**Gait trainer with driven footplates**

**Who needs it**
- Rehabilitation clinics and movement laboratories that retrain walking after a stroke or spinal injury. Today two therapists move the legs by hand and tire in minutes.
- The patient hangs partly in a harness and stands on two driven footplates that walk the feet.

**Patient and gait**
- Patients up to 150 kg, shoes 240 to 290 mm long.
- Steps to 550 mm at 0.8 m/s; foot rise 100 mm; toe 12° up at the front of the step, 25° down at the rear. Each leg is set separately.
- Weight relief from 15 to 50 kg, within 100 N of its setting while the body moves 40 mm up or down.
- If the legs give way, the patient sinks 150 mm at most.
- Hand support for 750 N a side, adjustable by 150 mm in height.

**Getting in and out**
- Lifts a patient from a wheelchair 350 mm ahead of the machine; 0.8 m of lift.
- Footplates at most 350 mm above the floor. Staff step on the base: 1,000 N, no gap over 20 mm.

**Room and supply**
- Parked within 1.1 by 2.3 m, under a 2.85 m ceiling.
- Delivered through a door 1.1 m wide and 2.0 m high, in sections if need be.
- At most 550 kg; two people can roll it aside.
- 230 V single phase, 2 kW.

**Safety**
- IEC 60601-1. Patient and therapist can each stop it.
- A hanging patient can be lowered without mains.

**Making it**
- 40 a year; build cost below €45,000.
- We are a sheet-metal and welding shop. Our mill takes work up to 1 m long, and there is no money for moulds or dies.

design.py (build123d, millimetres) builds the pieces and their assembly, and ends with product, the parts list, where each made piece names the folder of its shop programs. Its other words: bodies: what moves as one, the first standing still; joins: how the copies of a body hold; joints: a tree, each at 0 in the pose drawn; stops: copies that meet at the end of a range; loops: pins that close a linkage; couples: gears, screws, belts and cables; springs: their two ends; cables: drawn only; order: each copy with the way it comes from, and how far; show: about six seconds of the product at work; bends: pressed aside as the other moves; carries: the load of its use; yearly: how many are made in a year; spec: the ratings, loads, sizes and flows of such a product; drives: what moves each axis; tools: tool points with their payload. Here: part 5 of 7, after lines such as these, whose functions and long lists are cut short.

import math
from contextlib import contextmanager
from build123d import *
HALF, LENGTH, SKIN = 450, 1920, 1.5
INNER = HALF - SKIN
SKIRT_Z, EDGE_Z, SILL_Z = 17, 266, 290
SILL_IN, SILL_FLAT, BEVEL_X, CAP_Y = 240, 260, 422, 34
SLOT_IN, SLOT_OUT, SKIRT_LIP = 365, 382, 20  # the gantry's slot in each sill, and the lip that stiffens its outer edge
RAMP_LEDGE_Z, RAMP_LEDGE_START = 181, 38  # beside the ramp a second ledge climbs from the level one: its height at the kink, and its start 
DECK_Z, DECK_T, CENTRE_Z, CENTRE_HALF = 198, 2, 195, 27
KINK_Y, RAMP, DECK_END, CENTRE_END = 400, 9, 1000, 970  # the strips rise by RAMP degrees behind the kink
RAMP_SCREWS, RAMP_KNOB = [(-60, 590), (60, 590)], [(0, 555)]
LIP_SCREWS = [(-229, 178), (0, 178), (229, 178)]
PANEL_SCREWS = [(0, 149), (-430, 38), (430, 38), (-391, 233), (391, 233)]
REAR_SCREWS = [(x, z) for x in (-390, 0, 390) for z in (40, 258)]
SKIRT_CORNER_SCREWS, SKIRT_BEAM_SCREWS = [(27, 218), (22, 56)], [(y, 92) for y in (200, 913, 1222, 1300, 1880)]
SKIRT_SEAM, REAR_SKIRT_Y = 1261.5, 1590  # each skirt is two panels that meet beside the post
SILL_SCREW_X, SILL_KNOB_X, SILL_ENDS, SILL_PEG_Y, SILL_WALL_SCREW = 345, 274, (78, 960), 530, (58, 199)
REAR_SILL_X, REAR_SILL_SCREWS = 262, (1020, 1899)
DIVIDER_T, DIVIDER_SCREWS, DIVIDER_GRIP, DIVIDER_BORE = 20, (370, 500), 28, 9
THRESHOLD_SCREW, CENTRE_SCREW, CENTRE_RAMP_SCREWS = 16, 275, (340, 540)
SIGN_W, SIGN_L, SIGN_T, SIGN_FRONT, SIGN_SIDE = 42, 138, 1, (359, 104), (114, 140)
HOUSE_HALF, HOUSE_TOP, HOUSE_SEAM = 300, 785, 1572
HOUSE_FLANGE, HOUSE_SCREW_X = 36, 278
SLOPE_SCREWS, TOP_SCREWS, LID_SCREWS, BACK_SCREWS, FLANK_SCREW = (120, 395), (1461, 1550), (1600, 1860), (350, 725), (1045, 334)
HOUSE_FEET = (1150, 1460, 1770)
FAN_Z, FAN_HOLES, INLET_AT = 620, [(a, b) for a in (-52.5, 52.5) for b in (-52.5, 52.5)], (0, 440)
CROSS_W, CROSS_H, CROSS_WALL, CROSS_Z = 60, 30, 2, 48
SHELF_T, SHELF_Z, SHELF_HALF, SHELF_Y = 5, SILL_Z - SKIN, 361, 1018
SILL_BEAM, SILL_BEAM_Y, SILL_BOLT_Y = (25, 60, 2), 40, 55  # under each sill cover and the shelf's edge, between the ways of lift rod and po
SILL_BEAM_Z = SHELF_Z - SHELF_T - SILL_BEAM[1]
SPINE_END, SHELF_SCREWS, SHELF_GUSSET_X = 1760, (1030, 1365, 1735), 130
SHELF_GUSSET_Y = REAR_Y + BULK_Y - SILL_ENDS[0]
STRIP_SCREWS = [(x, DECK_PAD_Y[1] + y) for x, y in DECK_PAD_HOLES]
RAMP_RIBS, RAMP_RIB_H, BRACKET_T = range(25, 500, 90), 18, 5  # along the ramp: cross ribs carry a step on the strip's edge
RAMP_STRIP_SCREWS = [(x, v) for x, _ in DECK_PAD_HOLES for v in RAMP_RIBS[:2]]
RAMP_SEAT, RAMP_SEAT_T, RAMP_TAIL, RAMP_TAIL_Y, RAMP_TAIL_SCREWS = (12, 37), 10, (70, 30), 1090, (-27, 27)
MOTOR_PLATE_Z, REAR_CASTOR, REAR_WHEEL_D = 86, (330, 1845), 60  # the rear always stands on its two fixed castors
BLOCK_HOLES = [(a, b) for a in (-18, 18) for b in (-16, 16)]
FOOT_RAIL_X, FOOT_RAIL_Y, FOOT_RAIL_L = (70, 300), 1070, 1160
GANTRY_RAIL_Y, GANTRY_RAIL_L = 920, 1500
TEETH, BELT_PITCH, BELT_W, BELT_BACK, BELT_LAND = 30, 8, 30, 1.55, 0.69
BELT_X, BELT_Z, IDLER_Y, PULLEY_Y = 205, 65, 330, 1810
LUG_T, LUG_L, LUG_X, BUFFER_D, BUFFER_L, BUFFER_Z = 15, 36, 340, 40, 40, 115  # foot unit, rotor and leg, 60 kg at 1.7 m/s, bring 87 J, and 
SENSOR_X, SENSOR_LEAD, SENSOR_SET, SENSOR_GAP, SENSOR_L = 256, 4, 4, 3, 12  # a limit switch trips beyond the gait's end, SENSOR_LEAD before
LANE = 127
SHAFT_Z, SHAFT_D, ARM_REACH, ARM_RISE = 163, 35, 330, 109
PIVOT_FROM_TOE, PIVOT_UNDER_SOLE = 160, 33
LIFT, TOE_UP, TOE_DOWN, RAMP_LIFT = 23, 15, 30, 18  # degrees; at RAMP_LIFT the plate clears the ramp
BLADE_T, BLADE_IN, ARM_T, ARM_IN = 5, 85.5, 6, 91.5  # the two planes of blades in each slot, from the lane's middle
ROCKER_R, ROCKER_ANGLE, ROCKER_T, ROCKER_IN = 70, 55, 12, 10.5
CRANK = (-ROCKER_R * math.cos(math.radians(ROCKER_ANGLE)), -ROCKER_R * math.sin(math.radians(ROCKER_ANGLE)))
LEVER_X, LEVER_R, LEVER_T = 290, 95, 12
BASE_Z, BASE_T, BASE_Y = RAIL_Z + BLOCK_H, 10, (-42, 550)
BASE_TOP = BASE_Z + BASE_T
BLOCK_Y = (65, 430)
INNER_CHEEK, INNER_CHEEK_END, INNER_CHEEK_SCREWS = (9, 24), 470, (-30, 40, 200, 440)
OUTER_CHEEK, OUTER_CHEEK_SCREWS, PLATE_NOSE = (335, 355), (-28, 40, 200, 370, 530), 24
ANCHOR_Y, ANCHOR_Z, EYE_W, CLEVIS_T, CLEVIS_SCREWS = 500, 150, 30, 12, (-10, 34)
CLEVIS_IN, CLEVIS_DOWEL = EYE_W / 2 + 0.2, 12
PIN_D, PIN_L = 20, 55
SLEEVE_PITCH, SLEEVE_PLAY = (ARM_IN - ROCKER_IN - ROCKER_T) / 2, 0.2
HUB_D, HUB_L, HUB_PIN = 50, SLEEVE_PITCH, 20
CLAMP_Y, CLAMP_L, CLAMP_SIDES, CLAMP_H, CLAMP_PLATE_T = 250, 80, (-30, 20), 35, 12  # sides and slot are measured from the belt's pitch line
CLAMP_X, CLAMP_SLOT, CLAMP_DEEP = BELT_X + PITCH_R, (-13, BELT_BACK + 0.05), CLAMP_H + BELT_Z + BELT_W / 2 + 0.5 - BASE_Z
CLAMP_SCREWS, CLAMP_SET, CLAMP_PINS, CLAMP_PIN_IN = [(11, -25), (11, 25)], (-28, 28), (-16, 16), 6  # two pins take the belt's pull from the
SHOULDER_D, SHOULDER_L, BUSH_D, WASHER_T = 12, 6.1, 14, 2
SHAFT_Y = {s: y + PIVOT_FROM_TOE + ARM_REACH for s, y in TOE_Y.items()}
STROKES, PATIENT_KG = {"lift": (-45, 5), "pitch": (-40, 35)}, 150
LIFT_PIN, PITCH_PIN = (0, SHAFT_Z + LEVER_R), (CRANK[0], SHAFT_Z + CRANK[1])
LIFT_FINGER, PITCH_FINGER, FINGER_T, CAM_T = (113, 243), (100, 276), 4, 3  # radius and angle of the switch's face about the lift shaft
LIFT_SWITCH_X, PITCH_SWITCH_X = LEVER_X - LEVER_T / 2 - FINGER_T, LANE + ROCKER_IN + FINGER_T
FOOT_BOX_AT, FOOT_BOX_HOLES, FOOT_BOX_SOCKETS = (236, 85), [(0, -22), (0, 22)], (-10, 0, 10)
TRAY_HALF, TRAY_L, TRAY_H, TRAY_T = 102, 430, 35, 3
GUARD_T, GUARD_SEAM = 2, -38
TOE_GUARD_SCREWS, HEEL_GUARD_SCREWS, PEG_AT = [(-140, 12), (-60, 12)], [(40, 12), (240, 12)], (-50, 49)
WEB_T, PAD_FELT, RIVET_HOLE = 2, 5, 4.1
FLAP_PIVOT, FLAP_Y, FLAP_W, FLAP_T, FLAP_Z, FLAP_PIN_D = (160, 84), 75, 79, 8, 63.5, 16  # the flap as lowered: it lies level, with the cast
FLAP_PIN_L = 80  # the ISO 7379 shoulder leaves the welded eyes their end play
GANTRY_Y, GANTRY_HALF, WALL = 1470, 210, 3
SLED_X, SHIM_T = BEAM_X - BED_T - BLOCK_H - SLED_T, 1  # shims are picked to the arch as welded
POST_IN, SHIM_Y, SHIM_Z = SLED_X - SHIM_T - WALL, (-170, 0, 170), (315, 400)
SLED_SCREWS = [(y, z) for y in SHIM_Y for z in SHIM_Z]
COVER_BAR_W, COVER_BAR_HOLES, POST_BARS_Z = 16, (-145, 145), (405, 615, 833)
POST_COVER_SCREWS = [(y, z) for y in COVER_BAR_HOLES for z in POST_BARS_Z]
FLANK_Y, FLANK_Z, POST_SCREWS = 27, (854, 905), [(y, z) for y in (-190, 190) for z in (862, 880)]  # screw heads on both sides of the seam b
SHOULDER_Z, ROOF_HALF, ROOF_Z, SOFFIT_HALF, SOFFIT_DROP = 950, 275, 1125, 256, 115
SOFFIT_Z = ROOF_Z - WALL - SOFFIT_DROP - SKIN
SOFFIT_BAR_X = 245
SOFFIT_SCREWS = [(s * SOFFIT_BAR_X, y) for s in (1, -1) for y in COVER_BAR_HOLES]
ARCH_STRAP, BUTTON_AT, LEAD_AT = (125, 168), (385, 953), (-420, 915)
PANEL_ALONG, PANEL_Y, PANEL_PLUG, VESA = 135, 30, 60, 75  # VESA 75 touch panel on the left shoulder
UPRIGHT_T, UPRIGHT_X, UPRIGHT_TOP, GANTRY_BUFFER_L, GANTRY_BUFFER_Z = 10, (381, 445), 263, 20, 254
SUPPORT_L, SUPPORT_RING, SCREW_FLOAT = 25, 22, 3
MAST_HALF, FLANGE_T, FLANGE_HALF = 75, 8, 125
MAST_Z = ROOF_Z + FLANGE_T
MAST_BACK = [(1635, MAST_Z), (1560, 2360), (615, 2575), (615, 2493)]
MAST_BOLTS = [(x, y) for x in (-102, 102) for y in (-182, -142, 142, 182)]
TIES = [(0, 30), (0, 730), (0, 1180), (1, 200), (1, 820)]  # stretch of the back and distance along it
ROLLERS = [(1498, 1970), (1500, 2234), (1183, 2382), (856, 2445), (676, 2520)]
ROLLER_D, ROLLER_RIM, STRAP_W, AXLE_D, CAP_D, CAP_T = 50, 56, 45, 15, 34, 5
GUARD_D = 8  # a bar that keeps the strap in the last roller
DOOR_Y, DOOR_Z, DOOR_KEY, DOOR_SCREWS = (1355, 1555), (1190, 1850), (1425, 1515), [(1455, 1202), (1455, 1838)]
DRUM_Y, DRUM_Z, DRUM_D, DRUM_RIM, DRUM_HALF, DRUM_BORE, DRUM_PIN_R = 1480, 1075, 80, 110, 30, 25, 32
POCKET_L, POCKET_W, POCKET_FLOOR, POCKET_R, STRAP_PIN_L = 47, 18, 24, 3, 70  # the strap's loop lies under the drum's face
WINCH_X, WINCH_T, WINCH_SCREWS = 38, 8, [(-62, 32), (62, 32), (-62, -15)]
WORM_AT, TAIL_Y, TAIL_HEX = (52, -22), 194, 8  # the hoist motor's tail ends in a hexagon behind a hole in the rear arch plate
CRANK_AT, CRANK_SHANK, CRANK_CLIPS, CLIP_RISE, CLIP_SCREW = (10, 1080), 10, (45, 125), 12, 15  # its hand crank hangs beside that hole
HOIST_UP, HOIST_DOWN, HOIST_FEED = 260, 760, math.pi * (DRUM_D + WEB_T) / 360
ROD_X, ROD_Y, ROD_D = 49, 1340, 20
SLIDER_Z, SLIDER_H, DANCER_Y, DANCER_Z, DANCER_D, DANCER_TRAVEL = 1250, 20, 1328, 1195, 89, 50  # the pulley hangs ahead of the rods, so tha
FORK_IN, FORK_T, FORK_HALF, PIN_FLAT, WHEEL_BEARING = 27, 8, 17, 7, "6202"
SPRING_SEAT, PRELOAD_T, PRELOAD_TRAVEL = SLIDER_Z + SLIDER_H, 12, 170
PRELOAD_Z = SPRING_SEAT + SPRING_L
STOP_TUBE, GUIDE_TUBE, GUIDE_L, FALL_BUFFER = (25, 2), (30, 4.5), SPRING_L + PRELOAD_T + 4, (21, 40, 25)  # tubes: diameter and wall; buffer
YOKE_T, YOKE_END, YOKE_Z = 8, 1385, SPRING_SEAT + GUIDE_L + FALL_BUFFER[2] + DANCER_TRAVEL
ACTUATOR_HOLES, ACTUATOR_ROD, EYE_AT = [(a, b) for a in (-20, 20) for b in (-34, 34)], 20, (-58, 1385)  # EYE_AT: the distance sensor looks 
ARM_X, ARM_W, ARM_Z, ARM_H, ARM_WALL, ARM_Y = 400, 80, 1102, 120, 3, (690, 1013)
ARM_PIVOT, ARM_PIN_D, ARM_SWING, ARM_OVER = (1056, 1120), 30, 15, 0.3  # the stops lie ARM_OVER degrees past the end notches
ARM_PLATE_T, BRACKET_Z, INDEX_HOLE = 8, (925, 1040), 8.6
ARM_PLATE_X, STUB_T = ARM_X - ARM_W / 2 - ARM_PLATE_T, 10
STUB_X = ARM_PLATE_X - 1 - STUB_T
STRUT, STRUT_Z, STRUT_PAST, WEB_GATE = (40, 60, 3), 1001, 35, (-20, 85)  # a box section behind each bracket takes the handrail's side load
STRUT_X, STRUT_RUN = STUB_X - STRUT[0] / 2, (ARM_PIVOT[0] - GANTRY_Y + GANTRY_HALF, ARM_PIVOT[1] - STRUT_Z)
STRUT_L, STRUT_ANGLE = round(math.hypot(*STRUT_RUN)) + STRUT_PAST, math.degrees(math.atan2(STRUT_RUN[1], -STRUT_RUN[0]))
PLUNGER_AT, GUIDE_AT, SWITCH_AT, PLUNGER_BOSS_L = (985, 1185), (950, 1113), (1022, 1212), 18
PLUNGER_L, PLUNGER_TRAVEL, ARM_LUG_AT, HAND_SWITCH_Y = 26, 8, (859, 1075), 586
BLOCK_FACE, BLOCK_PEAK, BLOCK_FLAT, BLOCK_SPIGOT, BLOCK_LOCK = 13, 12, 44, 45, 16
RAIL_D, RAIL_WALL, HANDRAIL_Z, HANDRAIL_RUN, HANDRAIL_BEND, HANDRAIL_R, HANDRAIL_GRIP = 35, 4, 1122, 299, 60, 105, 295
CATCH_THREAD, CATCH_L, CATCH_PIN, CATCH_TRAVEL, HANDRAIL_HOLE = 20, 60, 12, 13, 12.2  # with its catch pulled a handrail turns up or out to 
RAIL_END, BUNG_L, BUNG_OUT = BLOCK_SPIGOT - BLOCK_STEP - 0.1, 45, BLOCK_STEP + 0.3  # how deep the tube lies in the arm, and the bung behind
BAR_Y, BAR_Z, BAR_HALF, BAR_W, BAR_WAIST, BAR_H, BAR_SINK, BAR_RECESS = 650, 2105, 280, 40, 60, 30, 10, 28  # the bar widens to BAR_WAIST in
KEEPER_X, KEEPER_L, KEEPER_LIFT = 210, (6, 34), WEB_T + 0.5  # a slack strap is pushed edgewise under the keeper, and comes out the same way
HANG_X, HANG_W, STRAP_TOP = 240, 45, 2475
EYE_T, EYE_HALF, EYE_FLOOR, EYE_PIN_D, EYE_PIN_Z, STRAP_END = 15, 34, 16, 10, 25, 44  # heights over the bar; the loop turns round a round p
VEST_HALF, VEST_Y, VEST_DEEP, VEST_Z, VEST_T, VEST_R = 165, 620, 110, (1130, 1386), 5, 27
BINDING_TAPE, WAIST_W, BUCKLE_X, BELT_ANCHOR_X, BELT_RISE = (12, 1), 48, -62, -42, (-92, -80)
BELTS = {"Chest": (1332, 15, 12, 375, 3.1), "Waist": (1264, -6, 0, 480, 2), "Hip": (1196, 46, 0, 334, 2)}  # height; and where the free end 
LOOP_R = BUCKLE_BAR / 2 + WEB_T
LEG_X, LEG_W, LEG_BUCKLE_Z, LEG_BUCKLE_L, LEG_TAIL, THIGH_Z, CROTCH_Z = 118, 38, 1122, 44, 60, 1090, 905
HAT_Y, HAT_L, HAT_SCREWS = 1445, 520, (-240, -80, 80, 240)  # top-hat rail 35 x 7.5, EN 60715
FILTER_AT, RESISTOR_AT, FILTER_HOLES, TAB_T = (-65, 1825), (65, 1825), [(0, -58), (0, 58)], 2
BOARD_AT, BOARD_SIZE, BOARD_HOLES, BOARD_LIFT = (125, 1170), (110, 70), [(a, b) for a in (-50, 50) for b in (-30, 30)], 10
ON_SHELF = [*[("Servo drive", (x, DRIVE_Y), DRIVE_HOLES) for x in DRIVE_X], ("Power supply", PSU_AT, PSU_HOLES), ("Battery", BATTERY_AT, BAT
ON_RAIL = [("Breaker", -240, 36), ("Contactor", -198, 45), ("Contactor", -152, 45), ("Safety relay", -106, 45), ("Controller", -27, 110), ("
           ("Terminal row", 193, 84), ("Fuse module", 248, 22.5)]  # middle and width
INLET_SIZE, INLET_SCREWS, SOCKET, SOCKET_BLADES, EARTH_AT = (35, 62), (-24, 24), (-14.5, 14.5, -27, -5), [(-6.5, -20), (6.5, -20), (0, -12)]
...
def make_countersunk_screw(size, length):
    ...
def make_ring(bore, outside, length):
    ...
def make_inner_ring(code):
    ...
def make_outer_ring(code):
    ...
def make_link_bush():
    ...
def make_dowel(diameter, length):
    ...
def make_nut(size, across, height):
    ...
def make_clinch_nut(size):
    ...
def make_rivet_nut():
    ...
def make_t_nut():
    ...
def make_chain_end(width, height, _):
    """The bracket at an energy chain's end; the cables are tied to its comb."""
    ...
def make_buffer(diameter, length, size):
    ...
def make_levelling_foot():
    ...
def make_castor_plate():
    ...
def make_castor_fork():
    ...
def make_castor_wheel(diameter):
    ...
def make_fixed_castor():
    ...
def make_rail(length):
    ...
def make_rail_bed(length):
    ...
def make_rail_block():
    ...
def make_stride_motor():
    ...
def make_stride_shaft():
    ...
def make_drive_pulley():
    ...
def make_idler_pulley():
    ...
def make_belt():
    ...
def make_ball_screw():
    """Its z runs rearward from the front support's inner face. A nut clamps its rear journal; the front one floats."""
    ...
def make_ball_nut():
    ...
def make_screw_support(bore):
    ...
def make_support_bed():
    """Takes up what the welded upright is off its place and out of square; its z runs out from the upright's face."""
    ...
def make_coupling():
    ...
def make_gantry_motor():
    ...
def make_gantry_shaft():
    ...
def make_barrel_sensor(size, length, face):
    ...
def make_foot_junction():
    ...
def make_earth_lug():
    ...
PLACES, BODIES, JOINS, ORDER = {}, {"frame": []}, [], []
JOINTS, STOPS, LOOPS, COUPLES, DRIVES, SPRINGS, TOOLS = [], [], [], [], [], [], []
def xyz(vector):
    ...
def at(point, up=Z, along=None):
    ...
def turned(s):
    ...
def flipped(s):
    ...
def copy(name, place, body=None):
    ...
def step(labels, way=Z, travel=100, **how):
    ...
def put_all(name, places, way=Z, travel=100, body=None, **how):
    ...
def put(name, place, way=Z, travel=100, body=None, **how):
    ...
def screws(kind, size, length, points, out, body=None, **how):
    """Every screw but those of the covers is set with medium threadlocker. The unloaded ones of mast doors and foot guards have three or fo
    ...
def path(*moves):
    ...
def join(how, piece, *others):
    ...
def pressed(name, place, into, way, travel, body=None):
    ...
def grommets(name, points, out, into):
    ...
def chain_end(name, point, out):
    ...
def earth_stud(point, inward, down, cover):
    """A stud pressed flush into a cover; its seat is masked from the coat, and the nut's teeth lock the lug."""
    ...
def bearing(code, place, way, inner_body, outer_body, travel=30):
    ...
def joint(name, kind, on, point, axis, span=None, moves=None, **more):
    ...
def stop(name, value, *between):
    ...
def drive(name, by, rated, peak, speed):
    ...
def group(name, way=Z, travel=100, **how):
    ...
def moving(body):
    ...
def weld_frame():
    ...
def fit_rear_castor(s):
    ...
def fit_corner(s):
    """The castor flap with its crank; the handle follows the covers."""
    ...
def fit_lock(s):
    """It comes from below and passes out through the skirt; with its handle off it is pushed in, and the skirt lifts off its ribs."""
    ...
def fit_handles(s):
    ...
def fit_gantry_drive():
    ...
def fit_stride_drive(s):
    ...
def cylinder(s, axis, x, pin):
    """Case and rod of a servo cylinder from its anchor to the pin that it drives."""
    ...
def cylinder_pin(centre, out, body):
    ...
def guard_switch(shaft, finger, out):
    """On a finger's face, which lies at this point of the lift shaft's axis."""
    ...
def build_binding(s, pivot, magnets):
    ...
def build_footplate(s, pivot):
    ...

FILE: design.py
def build_foot_unit(s):
    side, y = SIDES[s], SHAFT_Y[s]
    carriage, arm, rocker, plate = (f"{side} {name}" for name in ("carriage", "arm", "rocker", "plate"))
    out = X * s
    on_shaft = lambda x, dy=0, dz=0: Vector(s * x, y + dy, SHAFT_Z + dz)
    under = lambda points: [(s * x, y + dy, BASE_Z) for x, dy in points]
    pivot, links = on_shaft(LANE, -ARM_REACH, ARM_RISE), [(out, f"{side} outer link"), (-out, f"{side} inner link")]
    with group(f"{side} foot unit", Z, 500), moving(carriage):
        put("Carriage plate", Pos(0, y, BASE_Z + BASE_T / 2) * flipped(s))
        lugs = [(x + way * (CLEVIS_IN + CLEVIS_T / 2), ANCHOR_Y) for x in (LANE, LEVER_X) for way in (1, -1)]
        for (x, dy), lug in zip(lugs, put_all("Clevis lug", [Pos(s * x, y + dy, ANCHOR_Z) for x, dy in lugs])):
            pressed("Lug pin", Pos(s * x, y + dy + CLEVIS_DOWEL, BASE_Z), lug, -Z, 22)
        screws("Cap", 6, 20, under([(x, dy + k) for x, dy in lugs for k in CLEVIS_SCREWS]), -Z)
        chain_end("Foot chain end", (s * FOOT_CHAIN_X, y + CARRIAGE_CHAIN_Y, BASE_TOP), Z)
        put("Foot junction", Pos(s * FOOT_BOX_AT[0], y + FOOT_BOX_AT[1], BASE_TOP))
        screws("Button", 4, 8, [(s * FOOT_BOX_AT[0] + a, y + FOOT_BOX_AT[1] + b, BASE_TOP + TAB_T) for a, b in FOOT_BOX_HOLES], Z)
        clamp, back = put("Belt clamp", Pos(s * CLAMP_X, y + CLAMP_Y, BASE_Z) * turned(s), -Z), CLAMP_X - BELT_LAND - CLAMP_PLATE_T
        pressed("Lug pin", at((s * (CLAMP_X + CLAMP_SCREWS[0][0]), y + CLAMP_Y, BASE_TOP), -Z), clamp, Z, 22)
        screws("Cap", 6, 20, [(s * (CLAMP_X + a), y + CLAMP_Y + b, BASE_TOP) for a, b in CLAMP_SCREWS], Z)
        toothed = put("Clamp plate", Pos(s * (CLAMP_X - BELT_LAND), y + CLAMP_Y, BELT_Z) * turned(s), -Z)
        for pin in put_all("Lug pin", [at((s * (back + CLAMP_PIN_IN), y + CLAMP_Y + dy, BELT_Z), -out) for dy in CLAMP_PINS], -out, 26):
            join("press", pin, clamp, toothed)
        with group(arm, Z, 200), moving(arm):
            shaft = put("Lift shaft", at(on_shaft(INNER_CHEEK[1] - BEARINGS["6004"][2]), out, Y))
            lever = put("Lift lever", Pos(on_shaft(LEVER_X)), out, 80)
            join("weld", shaft, lever, put("Arm blade", Pos(on_shaft(LANE + ARM_IN + ARM_T / 2)), -out, 220))
            join("weld", lever, put("Lift finger", Pos(on_shaft(LIFT_SWITCH_X + FINGER_T / 2)), -Z))
            pressed("Bush 20x23x12", at(on_shaft(LEVER_X - LEVER_T / 2, 0, LEVER_R), out), lever, out, 20)
            guard_switch(on_shaft(LIFT_SWITCH_X), LIFT_FINGER, -out)
            sleeve = lambda x: put("Rocker sleeve", at(on_shaft(x + SLEEVE_PLAY / 2), out), -out, 220)
            for k in (1, 2):
                sleeve(LANE + ARM_IN - k * SLEEVE_PITCH)
            with group(rocker, -out, 220), moving(rocker):
                put("Rocker axle", at(on_shaft(LANE - BLADE_IN - BLADE_T, *CRANK), out))
                pitch_unit = step(cylinder(s, "pitch", LANE, PITCH_PIN), out, 130)
                for way in (1, -1):
                    centre = LANE + way * (ROCKER_IN + ROCKER_T / 2)
                    with group(f"{rocker} {NUMBER[way]}", out * way):
                        cheek, end = put("Rocker", Pos(on_shaft(centre))), Vector(0, *CRANK).normalized()
                        if way > 0:
                            join("weld", cheek, put("Pitch finger", Pos(on_shaft(PITCH_SWITCH_X - FINGER_T / 2)), -Z))
                            guard_switch(on_shaft(PITCH_SWITCH_X), PITCH_FINGER, out)
                        pressed("Bush 35x39x12", at(on_shaft(centre - ROCKER_T / 2), out), cheek, out * way, 20)
                    screws("Set", 6, 6, [on_shaft(centre, *CRANK) + end * (PIN_D / 2 - 0.02 + 6)], end)
            sleeve(LANE - ARM_IN + HUB_L)
            with group(f"{side} inner blade", -out, 80):
                hub = put("Arm hub", at(on_shaft(LANE - ARM_IN), out, Y))
                join("weld", hub, put("Arm blade", Pos(on_shaft(LANE - ARM_IN - ARM_T / 2)), -out, 20))
            pressed("Hub pin", at(on_shaft(LANE - ARM_IN + HUB_PIN, -HUB_D / 2), Y), hub, Y, 60)
            for way, bar in links:
                ends = [on_shaft(LANE, *CRANK) + way * (BLADE_IN + BLADE_T), pivot + Vector(0, *CRANK) + way * (BLADE_IN + BLADE_T)]
                with group(bar, **path(way * 8, -Z * 100)), moving(bar):
                    blade = put("Pitch link", Pos(ends[0] + way * (1 + BLADE_T / 2)))
                    join("press", blade, *put_all("Link bush", [at(end, way) for end in ends], -way, 10))
                put("Link screw", at(ends[0], way), way, 15, rocker)
                joint(bar, "hinge", rocker, ends[0] + way * 3, X)
                LOOPS.append({"between": [bar, plate], "at": xyz(ends[1] + way * 3), "axis": [1, 0, 0]})
            seats = [bearing(code, at(on_shaft(x), way), way, arm, carriage) for code, x, way in (("6004", INNER_CHEEK[1], -out), ("6205", OUTER_CHEEK[0], out))]
            join("press", shaft, *[inner for inner, _ in seats])
        join("press", seats[0][1], put(f"{side.capitalize()} inner cheek", Pos(on_shaft(INNER_CHEEK[0])), -out, 30))
        join("press", seats[1][1], put(f"{side.capitalize()} outer cheek", Pos(on_shaft(OUTER_CHEEK[0])), out, 30))
        screws("Cap", 6, 20, under([(sum(INNER_CHEEK) / 2, dy) for dy in INNER_CHEEK_SCREWS]), -Z)
        screws("Cap", 8, 25, under([(sum(OUTER_CHEEK) / 2, dy) for dy in OUTER_CHEEK_SCREWS]), -Z)
        cylinder_pin(Vector(s * LANE, y + ANCHOR_Y, ANCHOR_Z), -out, carriage)
        with group(plate, Z, 200), moving(plate):
            tray, magnets = build_footplate(s, pivot)
        put("Pivot axle", at(pivot - out * (ARM_IN + ARM_T - 0.3), out), out, 210, arm)
        for way, _ in links:
            put("Pivot screw", at(pivot + way * (ARM_IN + ARM_T), way), way, 25, arm)
            with moving(plate):
                wall = pivot + way * TRAY_HALF
                put("Short link screw", at(pivot + Vector(0, *CRANK) + way * (BLADE_IN + BLADE_T), way), way, 15)
                put("Toe guard", Pos(wall + way * (GUARD_T / 2)), way, 30)
                put("Heel guard", Pos(wall + way * (GUARD_T / 2)), way, 30)
                put("Peg", at(wall + Vector(0, *PEG_AT), -way), Z, 60)
                screws("Button", 4, 8, [wall + way * GUARD_T + Vector(0, *PEG_AT)], way)
                screws("Button", 4, 6, [wall + way * GUARD_T + Vector(0, *p) for p in TOE_GUARD_SCREWS + HEEL_GUARD_SCREWS], way)
    with moving(carriage):
        screws("Cap", 5, 16, [(s * (x + b), y + dy + a, BASE_TOP) for x in FOOT_RAIL_X for dy in BLOCK_Y for a, b in BLOCK_HOLES], Z)
        screws("Set", 6, 12, [(s * (back - 12), y + CLAMP_Y + dy, BELT_Z) for dy in CLAMP_SET], -out, **path(-out * 20, Z * 250))
    lift_unit = step(cylinder(s, "lift", LEVER_X, LIFT_PIN), Z, 200)
    cylinder_pin(Vector(s * LEVER_X, y + ANCHOR_Y, ANCHOR_Z), -out, carriage)
    cylinder_pin(on_shaft(LEVER_X, 0, LEVER_R), out, f"{side} lift rod")
    joint(f"{side} lift", "hinge", carriage, on_shaft(LANE), -X, (0, LIFT), arm)
    joint(f"{side} pitch", "hinge", carriage, on_shaft(LANE), X, (-TOE_UP, TOE_DOWN), rocker, after={f"{side} lift": RAMP_LIFT})
    joint(plate, "hinge", arm, pivot, X)
    with moving(plate):
        build_binding(s, pivot, magnets)
    drive(f"{side} lift", lift_unit, 640, 1900, 75)  # 7 kN on the lever
    drive(f"{side} pitch", pitch_unit, 130, 390, 135)  # 3.15 kN on the rocker's shortest lever of 42
    TOOLS.append({"on": tray, "at": xyz(pivot + Z * PIVOT_UNDER_SOLE), "payload_kg": PATIENT_KG})


def lay_front_deck():
    put_all("Deck strip", [Pos(s * LANE, 0, DECK_Z) for s in SIDES], travel=150)
    screws("Button", 4, 10, [(s * LANE + x, y, DECK_Z) for s in SIDES for x, y in STRIP_SCREWS], Z)
    put("Centre strip", Pos(0, 0, CENTRE_Z - DECK_T), travel=150)
    screws("Button", 4, 10, [(0, CENTRE_SCREW, CENTRE_Z)], Z)


def fit_sill_beam(s):
    x, (_, height, wall) = s * SILL_SCREW_X, SILL_BEAM
    with group(f"{SIDES[s]} sill beam", Z, 200):
        join("weld", put("Sill beam", Pos(x, 0, SILL_BEAM_Z + height / 2)), put("Sill strip", Pos(x, 0, SILL_BEAM_Z + height)))
    screws("Button", 6, 12, [(x, y, SILL_BEAM_Z + wall) for y in (SILL_BOLT_Y, LENGTH - SILL_BOLT_Y)], Z, **path(Z * 80))


def lay_ramp():
    middle, lanes = centre_ramp(CENTRE_Z - DECK_T), centre_ramp(DECK_Z - DECK_T)
    put("Centre ramp", Location(middle), middle.y_dir, 620)
    screws("Button", 4, 10, [middle.from_local_coords((0, v, DECK_T)) for v in CENTRE_RAMP_SCREWS], middle.z_dir)
    put("Divider", Pos(), travel=300)
    screws("Cap", 4, 40, [(0, DIVIDER_SCREWS[0], CENTRE_Z + DIVIDER_GRIP)], Z)
    screws("Cap", 4, 40, [middle.from_local_coords((0, DIVIDER_SCREWS[1] - KINK_Y, DECK_T + DIVIDER_GRIP))], middle.z_dir)
    for s, side in SIDES.items():
        with group(f"{side} ramp beam", lanes.y_dir, 620):
            beam = put("Ramp beam", Pos(s * LANE, 0, 0))
            join("weld", beam, *put_all("Ramp rib", [Location(lanes) * Pos(s * LANE, v, 0) for v in RAMP_RIBS], lanes.z_dir, 30))
            join("weld", beam, put("Ramp tail", Pos(s * LANE, RAMP_TAIL_Y, SHELF_Z - SHELF_T), travel=30))
    with group("shelf", Z, 200):
        shelf = put("Shelf", Pos(0, 0, SHELF_Z - SHELF_T))
        put_all("Ramp bracket", [Pos(s * LANE, 0, 0) for s in SIDES])
        screws("Button", 5, 10, [(s * LANE + x, SHELF_Y + 25, SHELF_Z + BRACKET_T) for s in SIDES for x in (-45, 45)], Z)
        grommets("Shelf grommet", [(x, y, SHELF_Z) for x, y in GROMMETS], Z, shelf)
        for s in SIDES:
            chain_end("Foot chain end", (s * FOOT_CHAIN_X, SHELF_CHAIN_Y, SHELF_Z - SHELF_T), -Z)
    screws("Button", 5, 14, [(s * LANE + x, RAMP_TAIL_Y, SHELF_Z) for s in SIDES for x in RAMP_TAIL_SCREWS], Z)
    screws("Button", 4, 12, [(0, y, SHELF_Z) for y in SHELF_SCREWS], Z)
    screws("Button", 5, 14, [(s * SHELF_GUSSET_X, SHELF_GUSSET_Y, SHELF_Z) for s in SIDES], Z)
    put_all("Ramp strip", [Location(lanes) * Pos(s * LANE, 0, DECK_T) for s in SIDES], lanes.y_dir, 620)
    on_ramp = lambda points: [lanes.from_local_coords((s * LANE + x, v, DECK_T)) for s in SIDES for x, v in points]
    screws("Button", 5, 8, on_ramp(RAMP_SCREWS), lanes.z_dir)
    screws("Button", 4, 10, on_ramp(RAMP_STRIP_SCREWS), lanes.z_dir)
    put_all("Cover lock", [at(p, lanes.z_dir, X) for p in on_ramp(RAMP_KNOB)], lanes.z_dir, 12)

def fit_electrics():
    for name, (x, y), pattern in ON_SHELF:
        put(name, Pos(x, y, SHELF_Z), travel=200)
    screws("Button", 4, 6, [(x + a, y + b, SHELF_Z + TAB_T) for _, (x, y), pattern in ON_SHELF for a, b in pattern], Z)
    put("Earth lug", Pos(*EARTH_AT, SHELF_Z), travel=20)
    screws("Button", 5, 8, [(*EARTH_AT, SHELF_Z + 1)], Z)
    rail = put("Top-hat rail", Pos(0, HAT_Y, SHELF_Z), travel=200)
    screws("Button", 4, 6, [(x, HAT_Y, SHELF_Z + 1) for x in HAT_SCREWS], Z)
    for name, x, _ in ON_RAIL:
        join("snap", put(name, Pos(x, HAT_Y, SHELF_Z), travel=200), rail)
    posts = [(BOARD_AT[0] + a, BOARD_AT[1] + b) for a, b in BOARD_HOLES]
    put_all("Board standoff", [Pos(x, y, SHELF_Z) for x, y in posts], travel=20)
    put("Sensor board", Pos(*BOARD_AT, SHELF_Z + BOARD_LIFT))
    screws("Button", 3, 6, [(x, y, SHELF_Z + BOARD_LIFT + 1.6) for x, y in posts], Z)


def close_base():
    for s, side in SIDES.items():
        with group(f"{side} sill", **path(Z * 21.5, X * 8 * s, Z * 300)):
            cover = put(f"{side.capitalize()} sill cover", Pos())
            join("weld", cover, put("Ramp ledge", Location(centre_ramp(RAMP_LEDGE_Z)) * flipped(s), X * -s, 30))
            put("Peg", Pos(s * SILL_SCREW_X, SILL_PEG_Y, SILL_Z), travel=10)
            screws("Button", 4, 8, [(s * SILL_SCREW_X, SILL_PEG_Y, SILL_Z - SKIN)], -Z)
        put_all("Cover lock", [Pos(s * SILL_KNOB_X, y, SILL_Z) for y in SILL_ENDS], travel=12)
        screws("Button", 5, 8, [(s * SILL_IN, *SILL_WALL_SCREW)], X * -s)
        put("Rear sill cover", Pos(0, sum(REAR_SILL_SCREWS) / 2, 0) * turned(s), travel=200)
        screws("Button", 5, 8, [(s * SILL_SCREW_X, y, SILL_Z) for y in SILL_ENDS + REAR_SILL_SCREWS], Z)
    panel = put("Front panel", Pos(), -Y)
    put("Threshold", Pos(), -Y)
    screws("Button", 5, 10, [(x, -DECK_T, z) for x, z in LIP_SCREWS], -Y)
    screws("Button", 4, 10, [(0, THRESHOLD_SCREW, DECK_Z)], Z)
    screws("Button", 5, 8, [(x, 0, z) for x, z in PANEL_SCREWS], -Y)
    for s, side in SIDES.items():
        hooked = path(Z * SKIRT_LIP, X * s * 120)
        skirt = put(f"{side.capitalize()} skirt", Pos(), **hooked)
        put("Rear skirt", Pos(0, REAR_SKIRT_Y, 0) * turned(s), **hooked)
        screws("Button", 5, 8, [(s * HALF, y, z) for y, z in SKIRT_CORNER_SCREWS], X * s)
        screws("Button", 5, 14, [(s * HALF, y, z) for y, z in SKIRT_BEAM_SCREWS], X * s)
        join("glue", panel, put("Arrow plate", at((s * SIGN_FRONT[0], 0, SIGN_FRONT[1]), -Y, X), -Y, 50))
        join("glue", skirt, put("Arrow plate", at((s * HALF, *SIGN_SIDE), X * s, Z), X * s, 50))
    put("Rear panel", Pos(0, LENGTH - SKIN, 0), Y)
    screws("Button", 5, 8, [(x, LENGTH, z) for x, z in REAR_SCREWS], Y)


def close_housing():
    slope, out = slope_screws()
    seats = [(slope, out), ([Vector(0, y, HOUSE_TOP) for y in TOP_SCREWS + LID_SCREWS], Z), ([Vector(0, LENGTH, z) for z in BACK_SCREWS], Y)]
    for s, side in SIDES.items():
        with group(f"{side} housing side", Z, 300):
            wall = put(f"{side.capitalize()} housing side", Pos())
            for points, way in seats:
                join("press", wall, *put_all("Clinch nut M5", [at(p + X * s * HOUSE_SCREW_X - way * 2 * SKIN, -way) for p in points], -way, 10))
            pressed("Clinch nut M5", at((s * (HOUSE_HALF - SKIN), *FLANK_SCREW), X * -s), wall, X * -s, 10)
            screws("Button", 5, 8, [(s * HOUSE_HALF, *FLANK_SCREW)], X * s)
            earth_stud((s * HOUSE_HALF, *SIDE_EARTH), X * -s, -Y, wall)
        screws("Button", 5, 8, [(s * HOUSE_SCREW_X, y, SILL_Z + SKIN) for y in HOUSE_FEET], Z)
    with group("housing front", Z, 200):
        earth_stud((0, FRONT_EARTH_Y, HOUSE_TOP), -Z, X, put("Housing front", Pos()))
    socket = at((INLET_AT[0], LENGTH, INLET_AT[1]), Y, -X)
    with group("housing lid", Y, 400):
        earth_stud((LID_EARTH[0], LENGTH, LID_EARTH[1]), -Y, Z, put("Housing lid", Pos()))
        put("Fan", at((0, LENGTH - SKIN, FAN_Z), -Y, X), -Y, 40)
        screws("Button", 4, 12, [(a, LENGTH, FAN_Z + b) for a, b in FAN_HOLES], Y)
        inlet = put("Mains inlet", socket, Y, 40)
        screws("Button", 3, 10, [(INLET_AT[0] + x, LENGTH + 3, INLET_AT[1]) for x in INLET_SCREWS], Y)
        put_all("Nut M3", [at((INLET_AT[0] + x, LENGTH - SKIN, INLET_AT[1]), -Y, Z) for x in INLET_SCREWS], -Y, 40)
    for points, way in seats:
        screws("Button", 5, 8, [p + X * s * HOUSE_SCREW_X for p in points for s in SIDES], way)
    pressed("Cord plug", socket, inlet, Y, 30)  # it holds by its contacts and pulls out by hand


def fit_winch(plates):
    face, centre = Vector(WINCH_X + WINCH_T, DRUM_Y, DRUM_Z), Vector(0, DRUM_Y, DRUM_Z)
    drum = put("Drum", at(centre, X, Z), -Z, 250, "drum")
    plug = lambda s: screws("Set", 10, 10, [(s * face.X, DRUM_Y, DRUM_Z - DRUM_PIN_R)], X * s, **path(X * s * 20, -Z * 800))  # the two shut the strap pin in
    spacer = lambda s, travel: put("Drum spacer", at(centre + X * s * WINCH_X, X * -s), -X, travel, "drum")
    plug(1)
    with group("hoist motor", **path(X * 95, -Z * 800)):
        motor, shaft = step([copy("Hoist motor", Pos(face)), copy("Hoist motor shaft", Pos(face), "drum")])
        rings = [bearing("6805", at(centre + X * WINCH_X, X), -X, "drum", "gantry", 90)]
        spacer(1, 90)
        put("Drum key", Pos(centre + Z * (DRUM_BORE / 2 - 4)), travel=20, body="drum")
    screws("Cap", 8, 16, [face + Vector(8, a, b) for a, b in WINCH_SCREWS], X, **path(X * 110, -Z * 800))
    spacer(-1, 30)
    rings.append(bearing("6805", at(centre - X * WINCH_X, -X), -X, "drum", "gantry"))
    for (inner, outer), plate in zip(rings, plates):
        join("press", inner, shaft)
        join("press", outer, plate)
    pressed("Strap pin", at(centre + Vector(-STRAP_PIN_L / 2, 0, -DRUM_PIN_R), X), drum, -X, 90, "drum")
    plug(-1)
    put("Junction box", Pos(-face.X, DRUM_Y, DRUM_Z), -Z, 800)
    screws("Button", 8, 10, [(-face.X - 2, DRUM_Y + a, DRUM_Z + b) for a, b in WINCH_SCREWS[:2]], -X, **path(-X * 50, -Z * 800))
    joint("drum", "hinge", "gantry", centre, X, (-math.floor(HOIST_UP / HOIST_FEED), math.floor(HOIST_DOWN / HOIST_FEED)))
    joint("hoist", "cord", "gantry", (0, BAR_Y, ROLLERS[-1][1]), -Z, (-HOIST_UP, HOIST_DOWN), "spreader")
    COUPLES.append({"follows": "hoist", "drive": "drum", "ratio": HOIST_FEED, "drum": drum})  # the strap winds in layers, up to a radius of 52, and the unloading pulley pays out twice its rise of 50 besides
    drive("drum", (motor, shaft), 90, 180, 63)  # 2.2 kN at 45 mm/s on the strap


def build_arch():
    pins = {}
    with group("arch", Z, 700):
        roof = put("Roof", Pos(0, GANTRY_Y, 0))
        plates = put_all("Winch plate", [Pos(s * (WINCH_X + WINCH_T / 2), GANTRY_Y, 0) for s in SIDES], -Z, 250)
        pads = [put_all("Bolt pad", [Pos(s * MAST_BOLTS[-1][0], GANTRY_Y + way * (MAST_BOLTS[-1][1] - 20), ROOF_Z - WALL) * turned(way) for s in SIDES], -Z, 250) for way in (-1, 1)]
        join("weld", roof, *plates, *pads[0], *pads[1])
        webs = put_all("Bracket web", [Pos(s * (STUB_X + STUB_T / 2), GANTRY_Y, 0) for s in SIDES], -Z, 250)
        ribs, rise = [], (STRUT[1] - STRUT[2]) / 2 / math.cos(math.radians(STRUT_ANGLE))
        for s, web in zip(SIDES, webs):
            ribs += put_all("Bracket rib", [Pos(s * STRUT_X, GANTRY_Y, STRUT_Z + way * rise) * flipped(s) for way in (1, -1)], **path(X * -s * 50, -Z * 250))
            join("weld", web, *ribs[-2:])
        faces = [put(name, Pos(0, GANTRY_Y + way * (GANTRY_HALF - WALL / 2), 0), Y * way) for name, way in (("Arch plate", -1), ("Rear arch plate", 1))]
        for face, pair in zip(faces, pads):
            join("weld", face, roof, *plates, *pair, *webs, *ribs)
        for s in SIDES:
            join("weld", put("Cover bar", at((s * SOFFIT_BAR_X, GANTRY_Y, SOFFIT_Z + SKIN), -Z, X), -Z), *faces)
            post = put("Post", Pos(0, GANTRY_Y, 0) * turned(s), -Z)
            join("weld", post, *faces, *put_all("Cover bar", [at((s * INNER, GANTRY_Y, z), X * s, Z) for z in POST_BARS_Z], X * s))
            bracket = put("Arm bracket", Pos(s * (STUB_X + STUB_T / 2), 0, 0), -Y)
            join("weld", faces[0], bracket, put("Arch strap", Pos(s * sum(ARCH_STRAP) / 2, GANTRY_Y - GANTRY_HALF, (ROOF_Z + SOFFIT_Z) / 2), -Y))
            join("weld", bracket, put("Arm pin", at((s * STUB_X, *ARM_PIVOT), X * s), X * s))
            join("weld", put("Bracket strut", at((s * STRUT_X, GANTRY_Y - GANTRY_HALF, STRUT_Z), Vector(0, *STRUT_RUN), X), -Y), bracket, faces[0])
        fit_winch(plates)
        put("Touch panel", Pos(0, GANTRY_Y, 0) * Location(SHOULDER) * Pos(PANEL_Y, PANEL_ALONG, 0), SHOULDER.z_dir)
        screws("Button", 4, 10, [SHOULDER.from_local_coords((a, b, -WALL)) + Y * GANTRY_Y for a, b in VESA_HOLES], -SHOULDER.z_dir, **path(SHOULDER.z_dir * -100, -Z * 800))
        for name, s, out in (("Stop button", 1, Y), ("Stop button", -1, -Y), ("Key switch", 1, -Y), ("Lowering button", -1, Y)):
            hole = Vector(s * BUTTON_AT[0], GANTRY_Y, BUTTON_AT[1]) + out * GANTRY_HALF
            put(name, at(hole, out, Z), out, 30)
            put("Contact block", at(hole - out * WALL, -out, X), -out, 30)
        front, rear = GANTRY_Y - GANTRY_HALF, GANTRY_Y + GANTRY_HALF
        grommets("Lead grommet", [(LEAD_AT[0], front, LEAD_AT[1])], -Y, faces[0])
        grommets("Lead grommet", [(s * STRUT_X, front + WALL, STRUT_Z) for s in SIDES], Y, faces[0])
        grommets("Arch grommet", [(WINCH_X + WINCH_T + WORM_AT[0], rear, DRUM_Z + WORM_AT[1])], Y, faces[1])
        stowed = at((CRANK_AT[0], rear, CRANK_AT[1]), Y, -X)
        clips = put_all("Crank clip", [stowed * Pos(x, 0, 0) for x in CRANK_CLIPS], Y, 20)
        screws("Button", 4, 8, [(stowed * Pos(x, CLIP_SCREW, 3)).position for x in CRANK_CLIPS], Y)
        join("snap", put("Hand crank", stowed * Pos(0, 0, CLIP_RISE), Y, 30), *clips)
        put("Soffit", Pos(0, GANTRY_Y, 0), -Z, 750)
        screws("Button", 5, 8, [(x, GANTRY_Y + y, SOFFIT_Z) for x, y in SOFFIT_SCREWS], -Z)
    for s in SIDES:
        put_all("Post shim", [Pos(s * (SLED_X - SHIM_T / 2), GANTRY_Y + y, 0) for y in SHIM_Y], **path(Z * 130, X * s * 100))
        screws("Button", 8, 14, [(s * POST_IN, GANTRY_Y + y, z) for y, z in SLED_SCREWS], X * -s)
        screws("Button", 5, 8, [(s * POST_IN, GANTRY_Y + y, z) for y, z in POST_SCREWS], X * -s)
        with group(f"{SIDES[s]} post cover", X * s):
            cover = put("Post cover", Pos(0, GANTRY_Y, 0) * turned(s))
            pressed("Clinch nut M5", at((s * INNER, GANTRY_Y + s * FLANK_Y, FLANK_Z[0]), X * -s), cover, X * -s, 10)
        screws("Button", 5, 8, [(s * HALF, GANTRY_Y + y, z) for y, z in POST_COVER_SCREWS + [(s * FLANK_Y, z) for z in FLANK_Z]], X * s)


def on_bearings(name, wheel, length, centre, axle_body):
    """A strap wheel with a bearing in each end; gives their inner rings."""
    label = put(wheel, at(centre - X * length / 2, X), X, 150, name)
    rings = [bearing(WHEEL_BEARING, at(centre + out * (length / 2), -out), out, axle_body, name) for out in (X, -X)]
    join("press", label, *[outer for _, outer in rings])
    joint(name, "hinge", axle_body, centre, X)
    return [inner for inner, _ in rings]


def build_spring_unit(yoke):
    rods_at = lambda z: [Pos(s * ROD_X, ROD_Y, z) for s in SIDES]
    centre, top = Vector(0, DANCER_Y, DANCER_Z), Vector(0, ROD_Y, YOKE_Z + YOKE_T)
    put("Distance sensor", Pos(*EYE_AT, MAST_Z), **path(Z * 100, Y * 400))
    tubes = put_all("Lower stop", rods_at(MAST_Z), **path(Z * 100, Y * 400))
    with group("spring unit", **path(Z * 45, Y * 400)), moving("slider"):
        slider = put("Spring slider", Pos(0, ROD_Y, SLIDER_Z))
        forks = put_all("Dancer fork", [Pos(centre + X * s * (FORK_IN + FORK_T / 2)) for s in SIDES], -Z)
        join("weld", slider, *forks)
        join("press", slider, *put_all("Bush 20x23x20", rods_at(SLIDER_Z), travel=25))
        with group("dancer pulley", -Z):
            rings = on_bearings("dancer pulley", "Dancer pulley", 2 * (FORK_IN - 1), centre, "slider")
        join("press", put("Load pin", at(centre - X * (FORK_IN + FORK_T), X, -Z), X, 80), *rings)
        screws("Set", 4, 8, [centre + X * s * (FORK_IN + FORK_T / 2) - Z * (PIN_FLAT + 8) for s in SIDES], -Z)
        guides = put_all("Spring guide", rods_at(SPRING_SEAT))
        springs = put_all("Unloading spring", rods_at(SPRING_SEAT), Z, 520, "gantry")
        put("Preload plate", Pos(0, ROD_Y, PRELOAD_Z), body="preload")
        buffers = put_all("Fall buffer", rods_at(SPRING_SEAT + GUIDE_L))
    put_all("Guide rod", rods_at(MAST_Z), Z, 1400)
    screws("Button", 8, 20, [(s * ROD_X, ROD_Y, ROOF_Z) for s in SIDES], -Z)
    actuator = step([copy("Preload actuator", Pos(top)), copy("Preload rod", Pos(0, ROD_Y, PRELOAD_Z + PRELOAD_T), "preload")], **path(Z * 125, Y * 400))
    for s in SIDES:
        screws("Cap", 6, 16, [top + Vector(a, b, 8) for a, b in ACTUATOR_HOLES if a * s > 0], Z, **path(Z * 70, X * s * 10, Y * 400))
    screws("Cap", 8, 25, [(0, ROD_Y, PRELOAD_Z)], -Z, "preload")
    for s, guide, spring, buffer in zip(SIDES, guides, springs, buffers):
        join("rests", guide, slider)
        join("rests", buffer, guide)
        SPRINGS.append({"copy": spring, "from": ["slider", [s * ROD_X, ROD_Y, SPRING_SEAT]], "to": ["preload", [s * ROD_X, ROD_Y, PRELOAD_Z]]})
    joint("unloading", "slide", "gantry", (ROD_X, ROD_Y, SLIDER_Z + SLIDER_H / 2), Z, (0, DANCER_TRAVEL), "slider", holds_by="load")
    stop("unloading", 0, slider, tubes[0])
    stop("unloading", DANCER_TRAVEL, buffers[0], yoke)
    joint("preload", "slide", "gantry", top + Z * 30, -Z, (0, PRELOAD_TRAVEL))
    drive("preload", actuator, 2000, 2500, 10)  # the springs push back with 1410 N at most


def build_mast():
    ties, inside = [along_line(MAST_BACK, *tie) for tie in TIES], MAST_HALF - WALL
    with group("mast", Z, 100):
        foot = put("Mast foot", Pos(0, GANTRY_Y, ROOF_Z))
        front = put("Mast front", Pos())
        sides = [put("Mast side", Pos(s * (MAST_HALF - WALL / 2), 0, 0), X * s) for s in SIDES]
        join("weld", foot, front, *sides)
        join("weld", front, *sides)
        yoke = put("Spring yoke", Pos(0, ROD_Y, YOKE_Z), Y, 400)
        join("weld", yoke, front, *sides)
        for place, out in ties:
            join("weld", put("Mast tie", at(place - out * SKIN, out, X), out, 30), *sides)
        join("weld", put("Strap guard", at((0, ROLLERS[-1][0] - (ROLLER_RIM + GUARD_D) / 2 - 1, ROLLERS[-1][1]), X), -Y, 60), *sides)
        build_spring_unit(yoke)
        for k, (y, z) in enumerate(ROLLERS):
            centre = Vector(0, y, z)
            with group(f"roller {k + 1}", Y if k < 2 else Z, 160):
                axle = put("Roller axle", at(centre - X * inside, X))
                join("press", axle, *on_bearings(f"roller {k + 1}", "Strap roller", 2 * (inside - 1), centre, "gantry"))
        for s in SIDES:
            out, door = X * s, MAST_HALF + SKIN
            put_all("Axle cap", [at((s * MAST_HALF, y, z), out) for y, z in ROLLERS], out, 20)
            screws("Button", 8, 20, [(s * (MAST_HALF + CAP_T), y, z) for y, z in ROLLERS], out)
            put("Mast door", Pos(s * (door - SKIN / 2), 0, 0), out, 30)
            screws("Button", 4, 6, [(s * door, y, z) for y, z in DOOR_SCREWS], out)
            put("Door key", at((s * door, *DOOR_KEY), out, Z), out, 15)
    screws("Cap", 12, 25, [(x, GANTRY_Y + y, MAST_Z) for x, y in MAST_BOLTS], Z)
    put("Mast cover", Pos(), **path(Z * 120, Y * 1100))
    for place, out in ties:
        screws("Button", 5, 10, [place], out)


def fit_handrail(s, arm):
    side, root = SIDES[s], Vector(s * ARM_X, ARM_Y[0] + RAIL_END, HANDRAIL_Z)
    swivel, catch, place, back = f"{side} swivel", f"{side} catch", Pos(root) * flipped(s), root + Y * BUNG_OUT
    with group(f"{side} handrail block", -Y, 80):
        put("Handrail block", at((s * ARM_X, ARM_Y[0], ARM_Z), -Y, X))
        with moving(swivel):
            with group(swivel, -Y, 80):
                rail = put("Handrail", place)
                join("weld", rail, put("Handrail bung", at(back, -Y, X), Y, 50))
                if s < 0:
                    join("clamp", put("Hand switch", Pos(s * ARM_X, HAND_SWITCH_Y, HANDRAIL_Z), Y, 170), rail)
                tip = place * at(*handrail_end())
                pressed("Tube plug", tip, rail, tip.z_axis.direction, 20)
            put("Pivot cap", at(back, Y), Y, 20)
            screws("Button", 8, 16, [back + Y * 6], Y)
    seat = at((s * ARM_X, ARM_Y[0] + BLOCK_LOCK, ARM_Z - ARM_H / 2), -Z)
    body, pin = step([copy("Catch body", seat), copy("Catch pin", seat, catch)], -Z, 90)
    joint(swivel, "hinge", arm, root - Y * 30, Y * s, after={catch: CATCH_TRAVEL}, holds_by=[pin, rail])
    joint(catch, "slide", arm, seat.position, -Z, (0, CATCH_TRAVEL), holds_by=[body, pin])


def build_arm(s):
    side, out, face = SIDES[s], X * s, ARM_PLATE_X + ARM_PLATE_T
    arm, plunger, number = f"{side} handrail", f"{side} plunger", NUMBER[s]
    on_arm = lambda x, point: at((s * x, *point), out)
    put("Thrust washer", on_arm(STUB_X + STUB_T, ARM_PIVOT), out)
    with group(arm, out, 120), moving(arm):
        tube = put("Arm tube", Pos(s * ARM_X, 0, ARM_Z))
        plate = put("Arm plate", Pos(s * (face - ARM_PLATE_T / 2), 0, 0), -out)
        barrel = put("Arm barrel", on_arm(face, ARM_PIVOT), out)
        join("weld", tube, plate, put("Arm end", Pos(s * ARM_X, ARM_Y[1], ARM_Z), Z, 150))
        join("weld", plate, barrel, put("Plunger boss", on_arm(face, PLUNGER_AT), out))
        join("weld", tube, put("Arm lug", Pos(s * (ARM_X + ARM_W / 2 + 5), *ARM_LUG_AT), out))
        for x in (face, face + ARM_W - 25):
            pressed("Bush 30x34x25", on_arm(x, ARM_PIVOT), barrel, out, 90)
        seat = on_arm(face + PLUNGER_BOSS_L, PLUNGER_AT)
        body, pin = step([copy("Plunger body", seat), copy("Plunger pin", seat, plunger)], out, 50)
        put("Arm sensor", on_arm(face, SWITCH_AT), out, 20)
        fit_handrail(s, arm)
    put("Pivot cap", on_arm(ARM_X + ARM_W / 2 + 0.3, ARM_PIVOT), out, 20)
    screws("Button", 8, 20, [(s * (ARM_X + ARM_W / 2 + 6.3), *ARM_PIVOT)], out)
    guide = put("Guide screw", at((s * ARM_PLATE_X, *GUIDE_AT), -out), -out, 25, arm)
    joint(arm, "hinge", "gantry", (s * ARM_X, *ARM_PIVOT), -X, (-ARM_OVER, ARM_SWING + ARM_OVER), after={plunger: PLUNGER_TRAVEL}, holds_by=[pin, f"Arm bracket-{number}"])
    joint(plunger, "slide", arm, seat.position, out, (0, PLUNGER_TRAVEL), holds_by=[body, pin])
    for end in (-ARM_OVER, ARM_SWING + ARM_OVER):
        stop(arm, end, guide, f"Arm bracket-{number}")


def hang_harness():
    """Webbing runs unbroken from the spreader down the back, under the thigh and up the front to the spreader again."""
    middle = Vector(0, BAR_Y, BAR_Z)
    with group("spreader", -Z, 100):
        bar = put("Spreader bar", Pos(middle))
        eye = put("Lifting eye", Pos(middle + Z * (BAR_H / 2)), travel=20)
        pin = put("Eye pin", at(middle + Z * (BAR_H / 2 + EYE_PIN_Z), X), X, 75)
        join("weld", pin, eye)
        put("Large washer", at(middle + Z * (BAR_SINK - BAR_H / 2), -Z), -Z, 20)
        screws("Cap", 8, 35, [middle + Z * (BAR_SINK - WASHER_T - BAR_H / 2)], -Z)
        for s in SIDES:
            put("Spreader sleeve", Pos(middle) * turned(s), X * s, 130)
        put_all("Strap keeper", [Pos(s * KEEPER_X, BAR_Y, SLEEVE_TOP + KEEPER_LIFT) * turned(s) for s in SIDES], travel=30)
        screws("Button", 5, 25, [(s * KEEPER_X, BAR_Y, SLEEVE_TOP + KEEPER_LIFT + WALL) for s in SIDES], Z)
        loop = put("Strap loop", Pos(middle + Z * (BAR_H / 2)), in_place="threaded")
        join("tie", loop, pin)  # passed round the eye's pin and sewn shut
        join("sew", loop, put("Lifting strap", at((0, BAR_Y + WEB_T / 2, STRAP_TOP), -Y, X), travel=40))
    vest, belts = put("Vest", Pos(0, VEST_Y, VEST_Z[0]), in_place="tied"), []
    join("sew", vest, *put_all("Vest binding", [Pos(0, VEST_Y, z + way * BINDING_TAPE[0] / 2) for z, way in zip(VEST_Z, SIDES)], in_place="tied"))
    for name, (z, *_) in BELTS.items():
        buckle = put("Belt buckle", at((BELT_ANCHOR_X, VEST_Y - VEST_DEEP - LOOP_R, z), -Y, -X), -Y, 30)
        belts.append(put(f"{name} belt", Pos(0, VEST_Y, z), in_place="threaded"))
        join("tie", belts[-1], buckle)  # passed round the buckle's bar and sewn shut, as at the leg buckles and adjusters
    join("sew", vest, *belts)
    for s, side in SIDES.items():
        buckle, adjuster = put("Leg buckle", at((s * LEG_X, BELT_FRONT - LOOP_R, LEG_BUCKLE_Z), -Y, Z), -Y, 30), put("Strap adjuster", adjuster_place(s), -Y, 30)
        strap, riser, sling = (put(f"{side.capitalize()} {name}", Pos(), in_place="threaded") for name in ("suspension strap", "riser", "leg strap"))
        join("sew", strap, *belts, sling)
        join("sew", riser, *belts)
        join("tie", riser, buckle, adjuster)
        join("tie", strap, adjuster, f"Spreader sleeve-{NUMBER[s]}")
        join("tie", sling, buckle)
    TOOLS.append({"on": bar, "at": xyz(middle), "payload_kg": PATIENT_KG})


weld_frame()
fit_gantry_drive()
for s in SIDES:
    fit_corner(s)
    fit_rear_castor(s)
for s in SIDES:
    fit_stride_drive(s)
lay_front_deck()
for s in SIDES:
    build_foot_unit(s)
for s in SIDES:
    fit_sill_beam(s)
lay_ramp()
fit_electrics()
close_base()
for s in SIDES:
    fit_lock(s)
    fit_handles(s)
close_housing()
with moving("gantry"):
    build_arch()
    build_mast()
    for s in SIDES:
        build_arm(s)
with moving("spreader"):
    hang_harness()


def copies(name, piece):
    return [place * piece for place in PLACES[name]]


if __name__ == "__main__":
    assembly = Compound(children=[
        *copies("Cross tube", make_cross_tube()),  # Cross tube
        *copies("Front cross tube", make_front_cross_tube()),  # Front cross tube
        *copies("Main beam", make_main_beam()),  # Main beam
        *copies("Backing bar", make_backing_bar()),  # Backing bar
        *copies("Skirt rib", make_skirt_rib()),  # Skirt rib
        *copies("Rail bearer", make_rail_bearer()),  # Rail bearer
        *copies("Spine", make_spine()),  # Spine
        *copies("Front bulkhead", make_front_bulkhead()),  # Front bulkhead
        *copies("Rear bulkhead", make_rear_bulkhead()),  # Rear bulkhead
        *copies("Motor plate", make_motor_plate()),  # Motor plate
        *copies("Corner plate", make_corner_plate()),  # Corner plate
        *copies("Deck rib", make_deck_rib()),  # Deck rib
        *copies("Deck pad", make_deck_pad()),  # Deck pad
        *copies("Ramp seat", make_ramp_seat()),  # Ramp seat
        *copies("Sill gusset", make_sill_gusset()),  # Sill gusset
        *copies("Sill bracket", make_sill_bracket()),  # Sill bracket
        *copies("Sill lug", make_sill_lug()),  # Sill lug
        *copies("Idler seat", make_idler_seat()),  # Idler seat
        *copies("Buffer lug", make_buffer_lug()),  # Buffer lug
        *copies("Rear buffer lug", make_rear_buffer_lug()),  # Rear buffer lug
        *copies("Lift cam", make_lift_cam()),  # Lift cam
        *copies("Pitch cam", make_pitch_cam()),  # Pitch cam
        *copies("Switch lug", make_switch_lug()),  # Switch lug
        *copies("Foot pad", make_foot_pad()),  # Foot pad
        *copies("Castor pad", make_castor_pad()),  # Castor pad
        *copies("Flap boss", make_flap_boss()),  # Flap boss
        *copies("Stop pin", make_dowel(8, 40)),  # Stop pin
        *copies("Lock pin", make_dowel(6, 14)),  # Lock pin
        *copies("Screw upright", make_screw_upright()),  # Screw upright
        *copies("Upright gusset", make_upright_gusset()),  # Upright gusset
        *copies("Motor upright", make_motor_upright()),  # Motor upright
        *copies("Chain trough", make_chain_trough()),  # Chain trough
        *copies("Clinch nut M5", make_clinch_nut(5)),  # Clinch nut M5
        *copies("Levelling foot", make_levelling_foot()),  # Levelling foot
        *copies("Rivet nut", make_rivet_nut()),  # Rivet nut
        *copies("Earth lug", make_earth_lug()),  # Earth lug
        *copies("Button screw M5x8", make_button_screw(5, 8)),  # Button screw M5x8
        *copies("Gantry rail bed", make_rail_bed(GANTRY_RAIL_L)),  # Gantry rail bed
        *copies("Gantry rail", make_rail(GANTRY_RAIL_L)),  # Gantry rail
        *copies("Cap screw M5x20", make_cap_screw(5, 20)),  # Cap screw M5x20
        *copies("Rail block", make_rail_block()),  # Rail block
        *copies("Gantry buffer", make_buffer(20, GANTRY_BUFFER_L, 6)),  # Gantry buffer
        *copies("Support bed", make_support_bed()),  # Support bed
        *copies("Nut block", make_nut_block()),  # Nut block
        *copies("Nut shim", make_nut_shim()),  # Nut shim
        *copies("Ball nut", make_ball_nut()),  # Ball nut
        *copies("Cap screw M5x25", make_cap_screw(5, 25)),  # Cap screw M5x25
        *copies("Ball screw", make_ball_screw()),  # Ball screw
        *copies("Screw support", make_screw_support(15.04)),  # Screw support
        *copies("Fixed support", make_screw_support(SUPPORT_RING + 0.1)),  # Fixed support
        *copies("Fixed support rings", make_ring(15, SUPPORT_RING, SUPPORT_L)),  # Fixed support rings
        *copies("Lock nut", make_nut(15, 21, 8)),  # Lock nut
        *copies("Coupling", make_coupling()),  # Coupling
        *copies("Gantry motor", make_gantry_motor()),  # Gantry motor
        *copies("Gantry motor shaft", make_gantry_shaft()),  # Gantry motor shaft
        *copies("Cap screw M5x16", make_cap_screw(5, 16)),  # Cap screw M5x16
        *copies("Set screw M5x10", make_set_screw(5, 10)),  # Set screw M5x10
        *copies("Post blade", make_post_blade()),  # Post blade
        *copies("Button screw M8x20", make_button_screw(8, 20)),  # Button screw M8x20
        *copies("Chain arm", make_chain_arm()),  # Chain arm
        *copies("Button screw M5x10", make_button_screw(5, 10)),  # Button screw M5x10
        *copies("Gantry chain end", make_chain_end(*GANTRY_CHAIN)),  # Gantry chain end
        *copies("Lock shaft", make_lock_shaft()),  # Lock shaft
        *copies("Lock tongue", make_lock_tongue()),  # Lock tongue
        *copies("Lever boss", make_lever_boss()),  # Lever boss
        *copies("Bearing 6004 inner ring", make_inner_ring("6004")),  # Bearing 6004 inner ring
        *copies("Bearing 6004 outer ring", make_outer_ring("6004")),  # Bearing 6004 outer ring

        *copies("Crank shaft", make_crank_shaft()),  # Crank shaft
        *copies("Countersunk screw M6x20", make_countersunk_screw(6, 20)),  # Countersunk screw M6x20
        *copies("Castor flap", make_castor_flap()),  # Castor flap
        *copies("Flap eye", make_flap_eye()),  # Flap eye
        *copies("Flap lug", make_flap_lug()),  # Flap lug
        *copies("Castor plate", make_castor_plate()),  # Castor plate
        *copies("Castor fork", make_castor_fork()),  # Castor fork
        *copies("Castor wheel", make_castor_wheel(50)),  # Castor wheel
        *copies("Button screw M6x10", make_button_screw(6, 10)),  # Button screw M6x10
        *copies("Flap bolt", make_shoulder_screw(FLAP_PIN_D, FLAP_PIN_L + 0.25, 12, 18, 24, 11)),  # Flap bolt
        *copies("Flap link", make_flap_link()),  # Flap link
        *copies("Link bush", make_link_bush()),  # Link bush
        *copies("Link screw", make_shoulder_screw(SHOULDER_D, SHOULDER_L, 8, 8, 18, 1.5)),  # Link screw
        *copies("Fixed castor", make_fixed_castor()),  # Fixed castor
        *copies("Fixed castor wheel", make_castor_wheel(REAR_WHEEL_D)),  # Fixed castor wheel
        *copies("Stride buffer", make_buffer(BUFFER_D, BUFFER_L, 8)),  # Stride buffer
        *copies("Limit switch", make_barrel_sensor(8, SENSOR_L, BASE_Z - SENSOR_GAP - CROSS_Z)),  # Limit switch
        *copies("Switch nut", make_nut(8, 13, 4)),  # Switch nut
        *copies("Foot rail bed", make_rail_bed(FOOT_RAIL_L)),  # Foot rail bed
        *copies("Foot rail", make_rail(FOOT_RAIL_L)),  # Foot rail
        *copies("Stride motor", make_stride_motor()),  # Stride motor
        *copies("Stride motor shaft", make_stride_shaft()),  # Stride motor shaft
        *copies("Button screw M6x16", make_button_screw(6, 16)),  # Button screw M6x16
        *copies("Drive pulley", make_drive_pulley()),  # Drive pulley
        *copies("End washer", make_end_washer()),  # End washer
        *copies("Button screw M6x12", make_button_screw(6, 12)),  # Button screw M6x12
        *copies("Idler axle", make_idler_axle()),  # Idler axle
        *copies("T nut", make_t_nut()),  # T nut
        *copies("Axle cap", make_axle_cap()),  # Axle cap
        *copies("Cap screw M8x110", make_cap_screw(8, 110)),  # Cap screw M8x110
        *copies("Idler pulley", make_idler_pulley()),  # Idler pulley
        *copies("Bearing 6204 inner ring", make_inner_ring("6204")),  # Bearing 6204 inner ring
        *copies("Bearing 6204 outer ring", make_outer_ring("6204")),  # Bearing 6204 outer ring
        *copies("Large washer", make_ring(8.4, 24, WASHER_T)),  # Large washer
        *copies("Cap screw M8x70", make_cap_screw(8, 70)),  # Cap screw M8x70
        *copies("Belt", make_belt()),  # Belt
        *copies("Deck strip", make_deck_strip()),  # Deck strip
        *copies("Button screw M4x10", make_button_screw(4, 10)),  # Button screw M4x10
        *copies("Centre strip", make_centre_strip()),  # Centre strip
        *copies("Carriage plate", make_carriage_plate()),  # Carriage plate
        *copies("Clevis lug", make_clevis_lug()),  # Clevis lug
        *copies("Lug pin", make_dowel(6, 2 * BASE_T)),  # Lug pin
        *copies("Cap screw M6x20", make_cap_screw(6, 20)),  # Cap screw M6x20
        *copies("Foot chain end", make_chain_end(*FOOT_CHAIN)),  # Foot chain end
        *copies("Foot junction", make_foot_junction()),  # Foot junction
        *copies("Belt clamp", make_belt_clamp()),  # Belt clamp
        *copies("Clamp plate", make_clamp_plate()),  # Clamp plate
        *copies("Lift shaft", make_lift_shaft()),  # Lift shaft
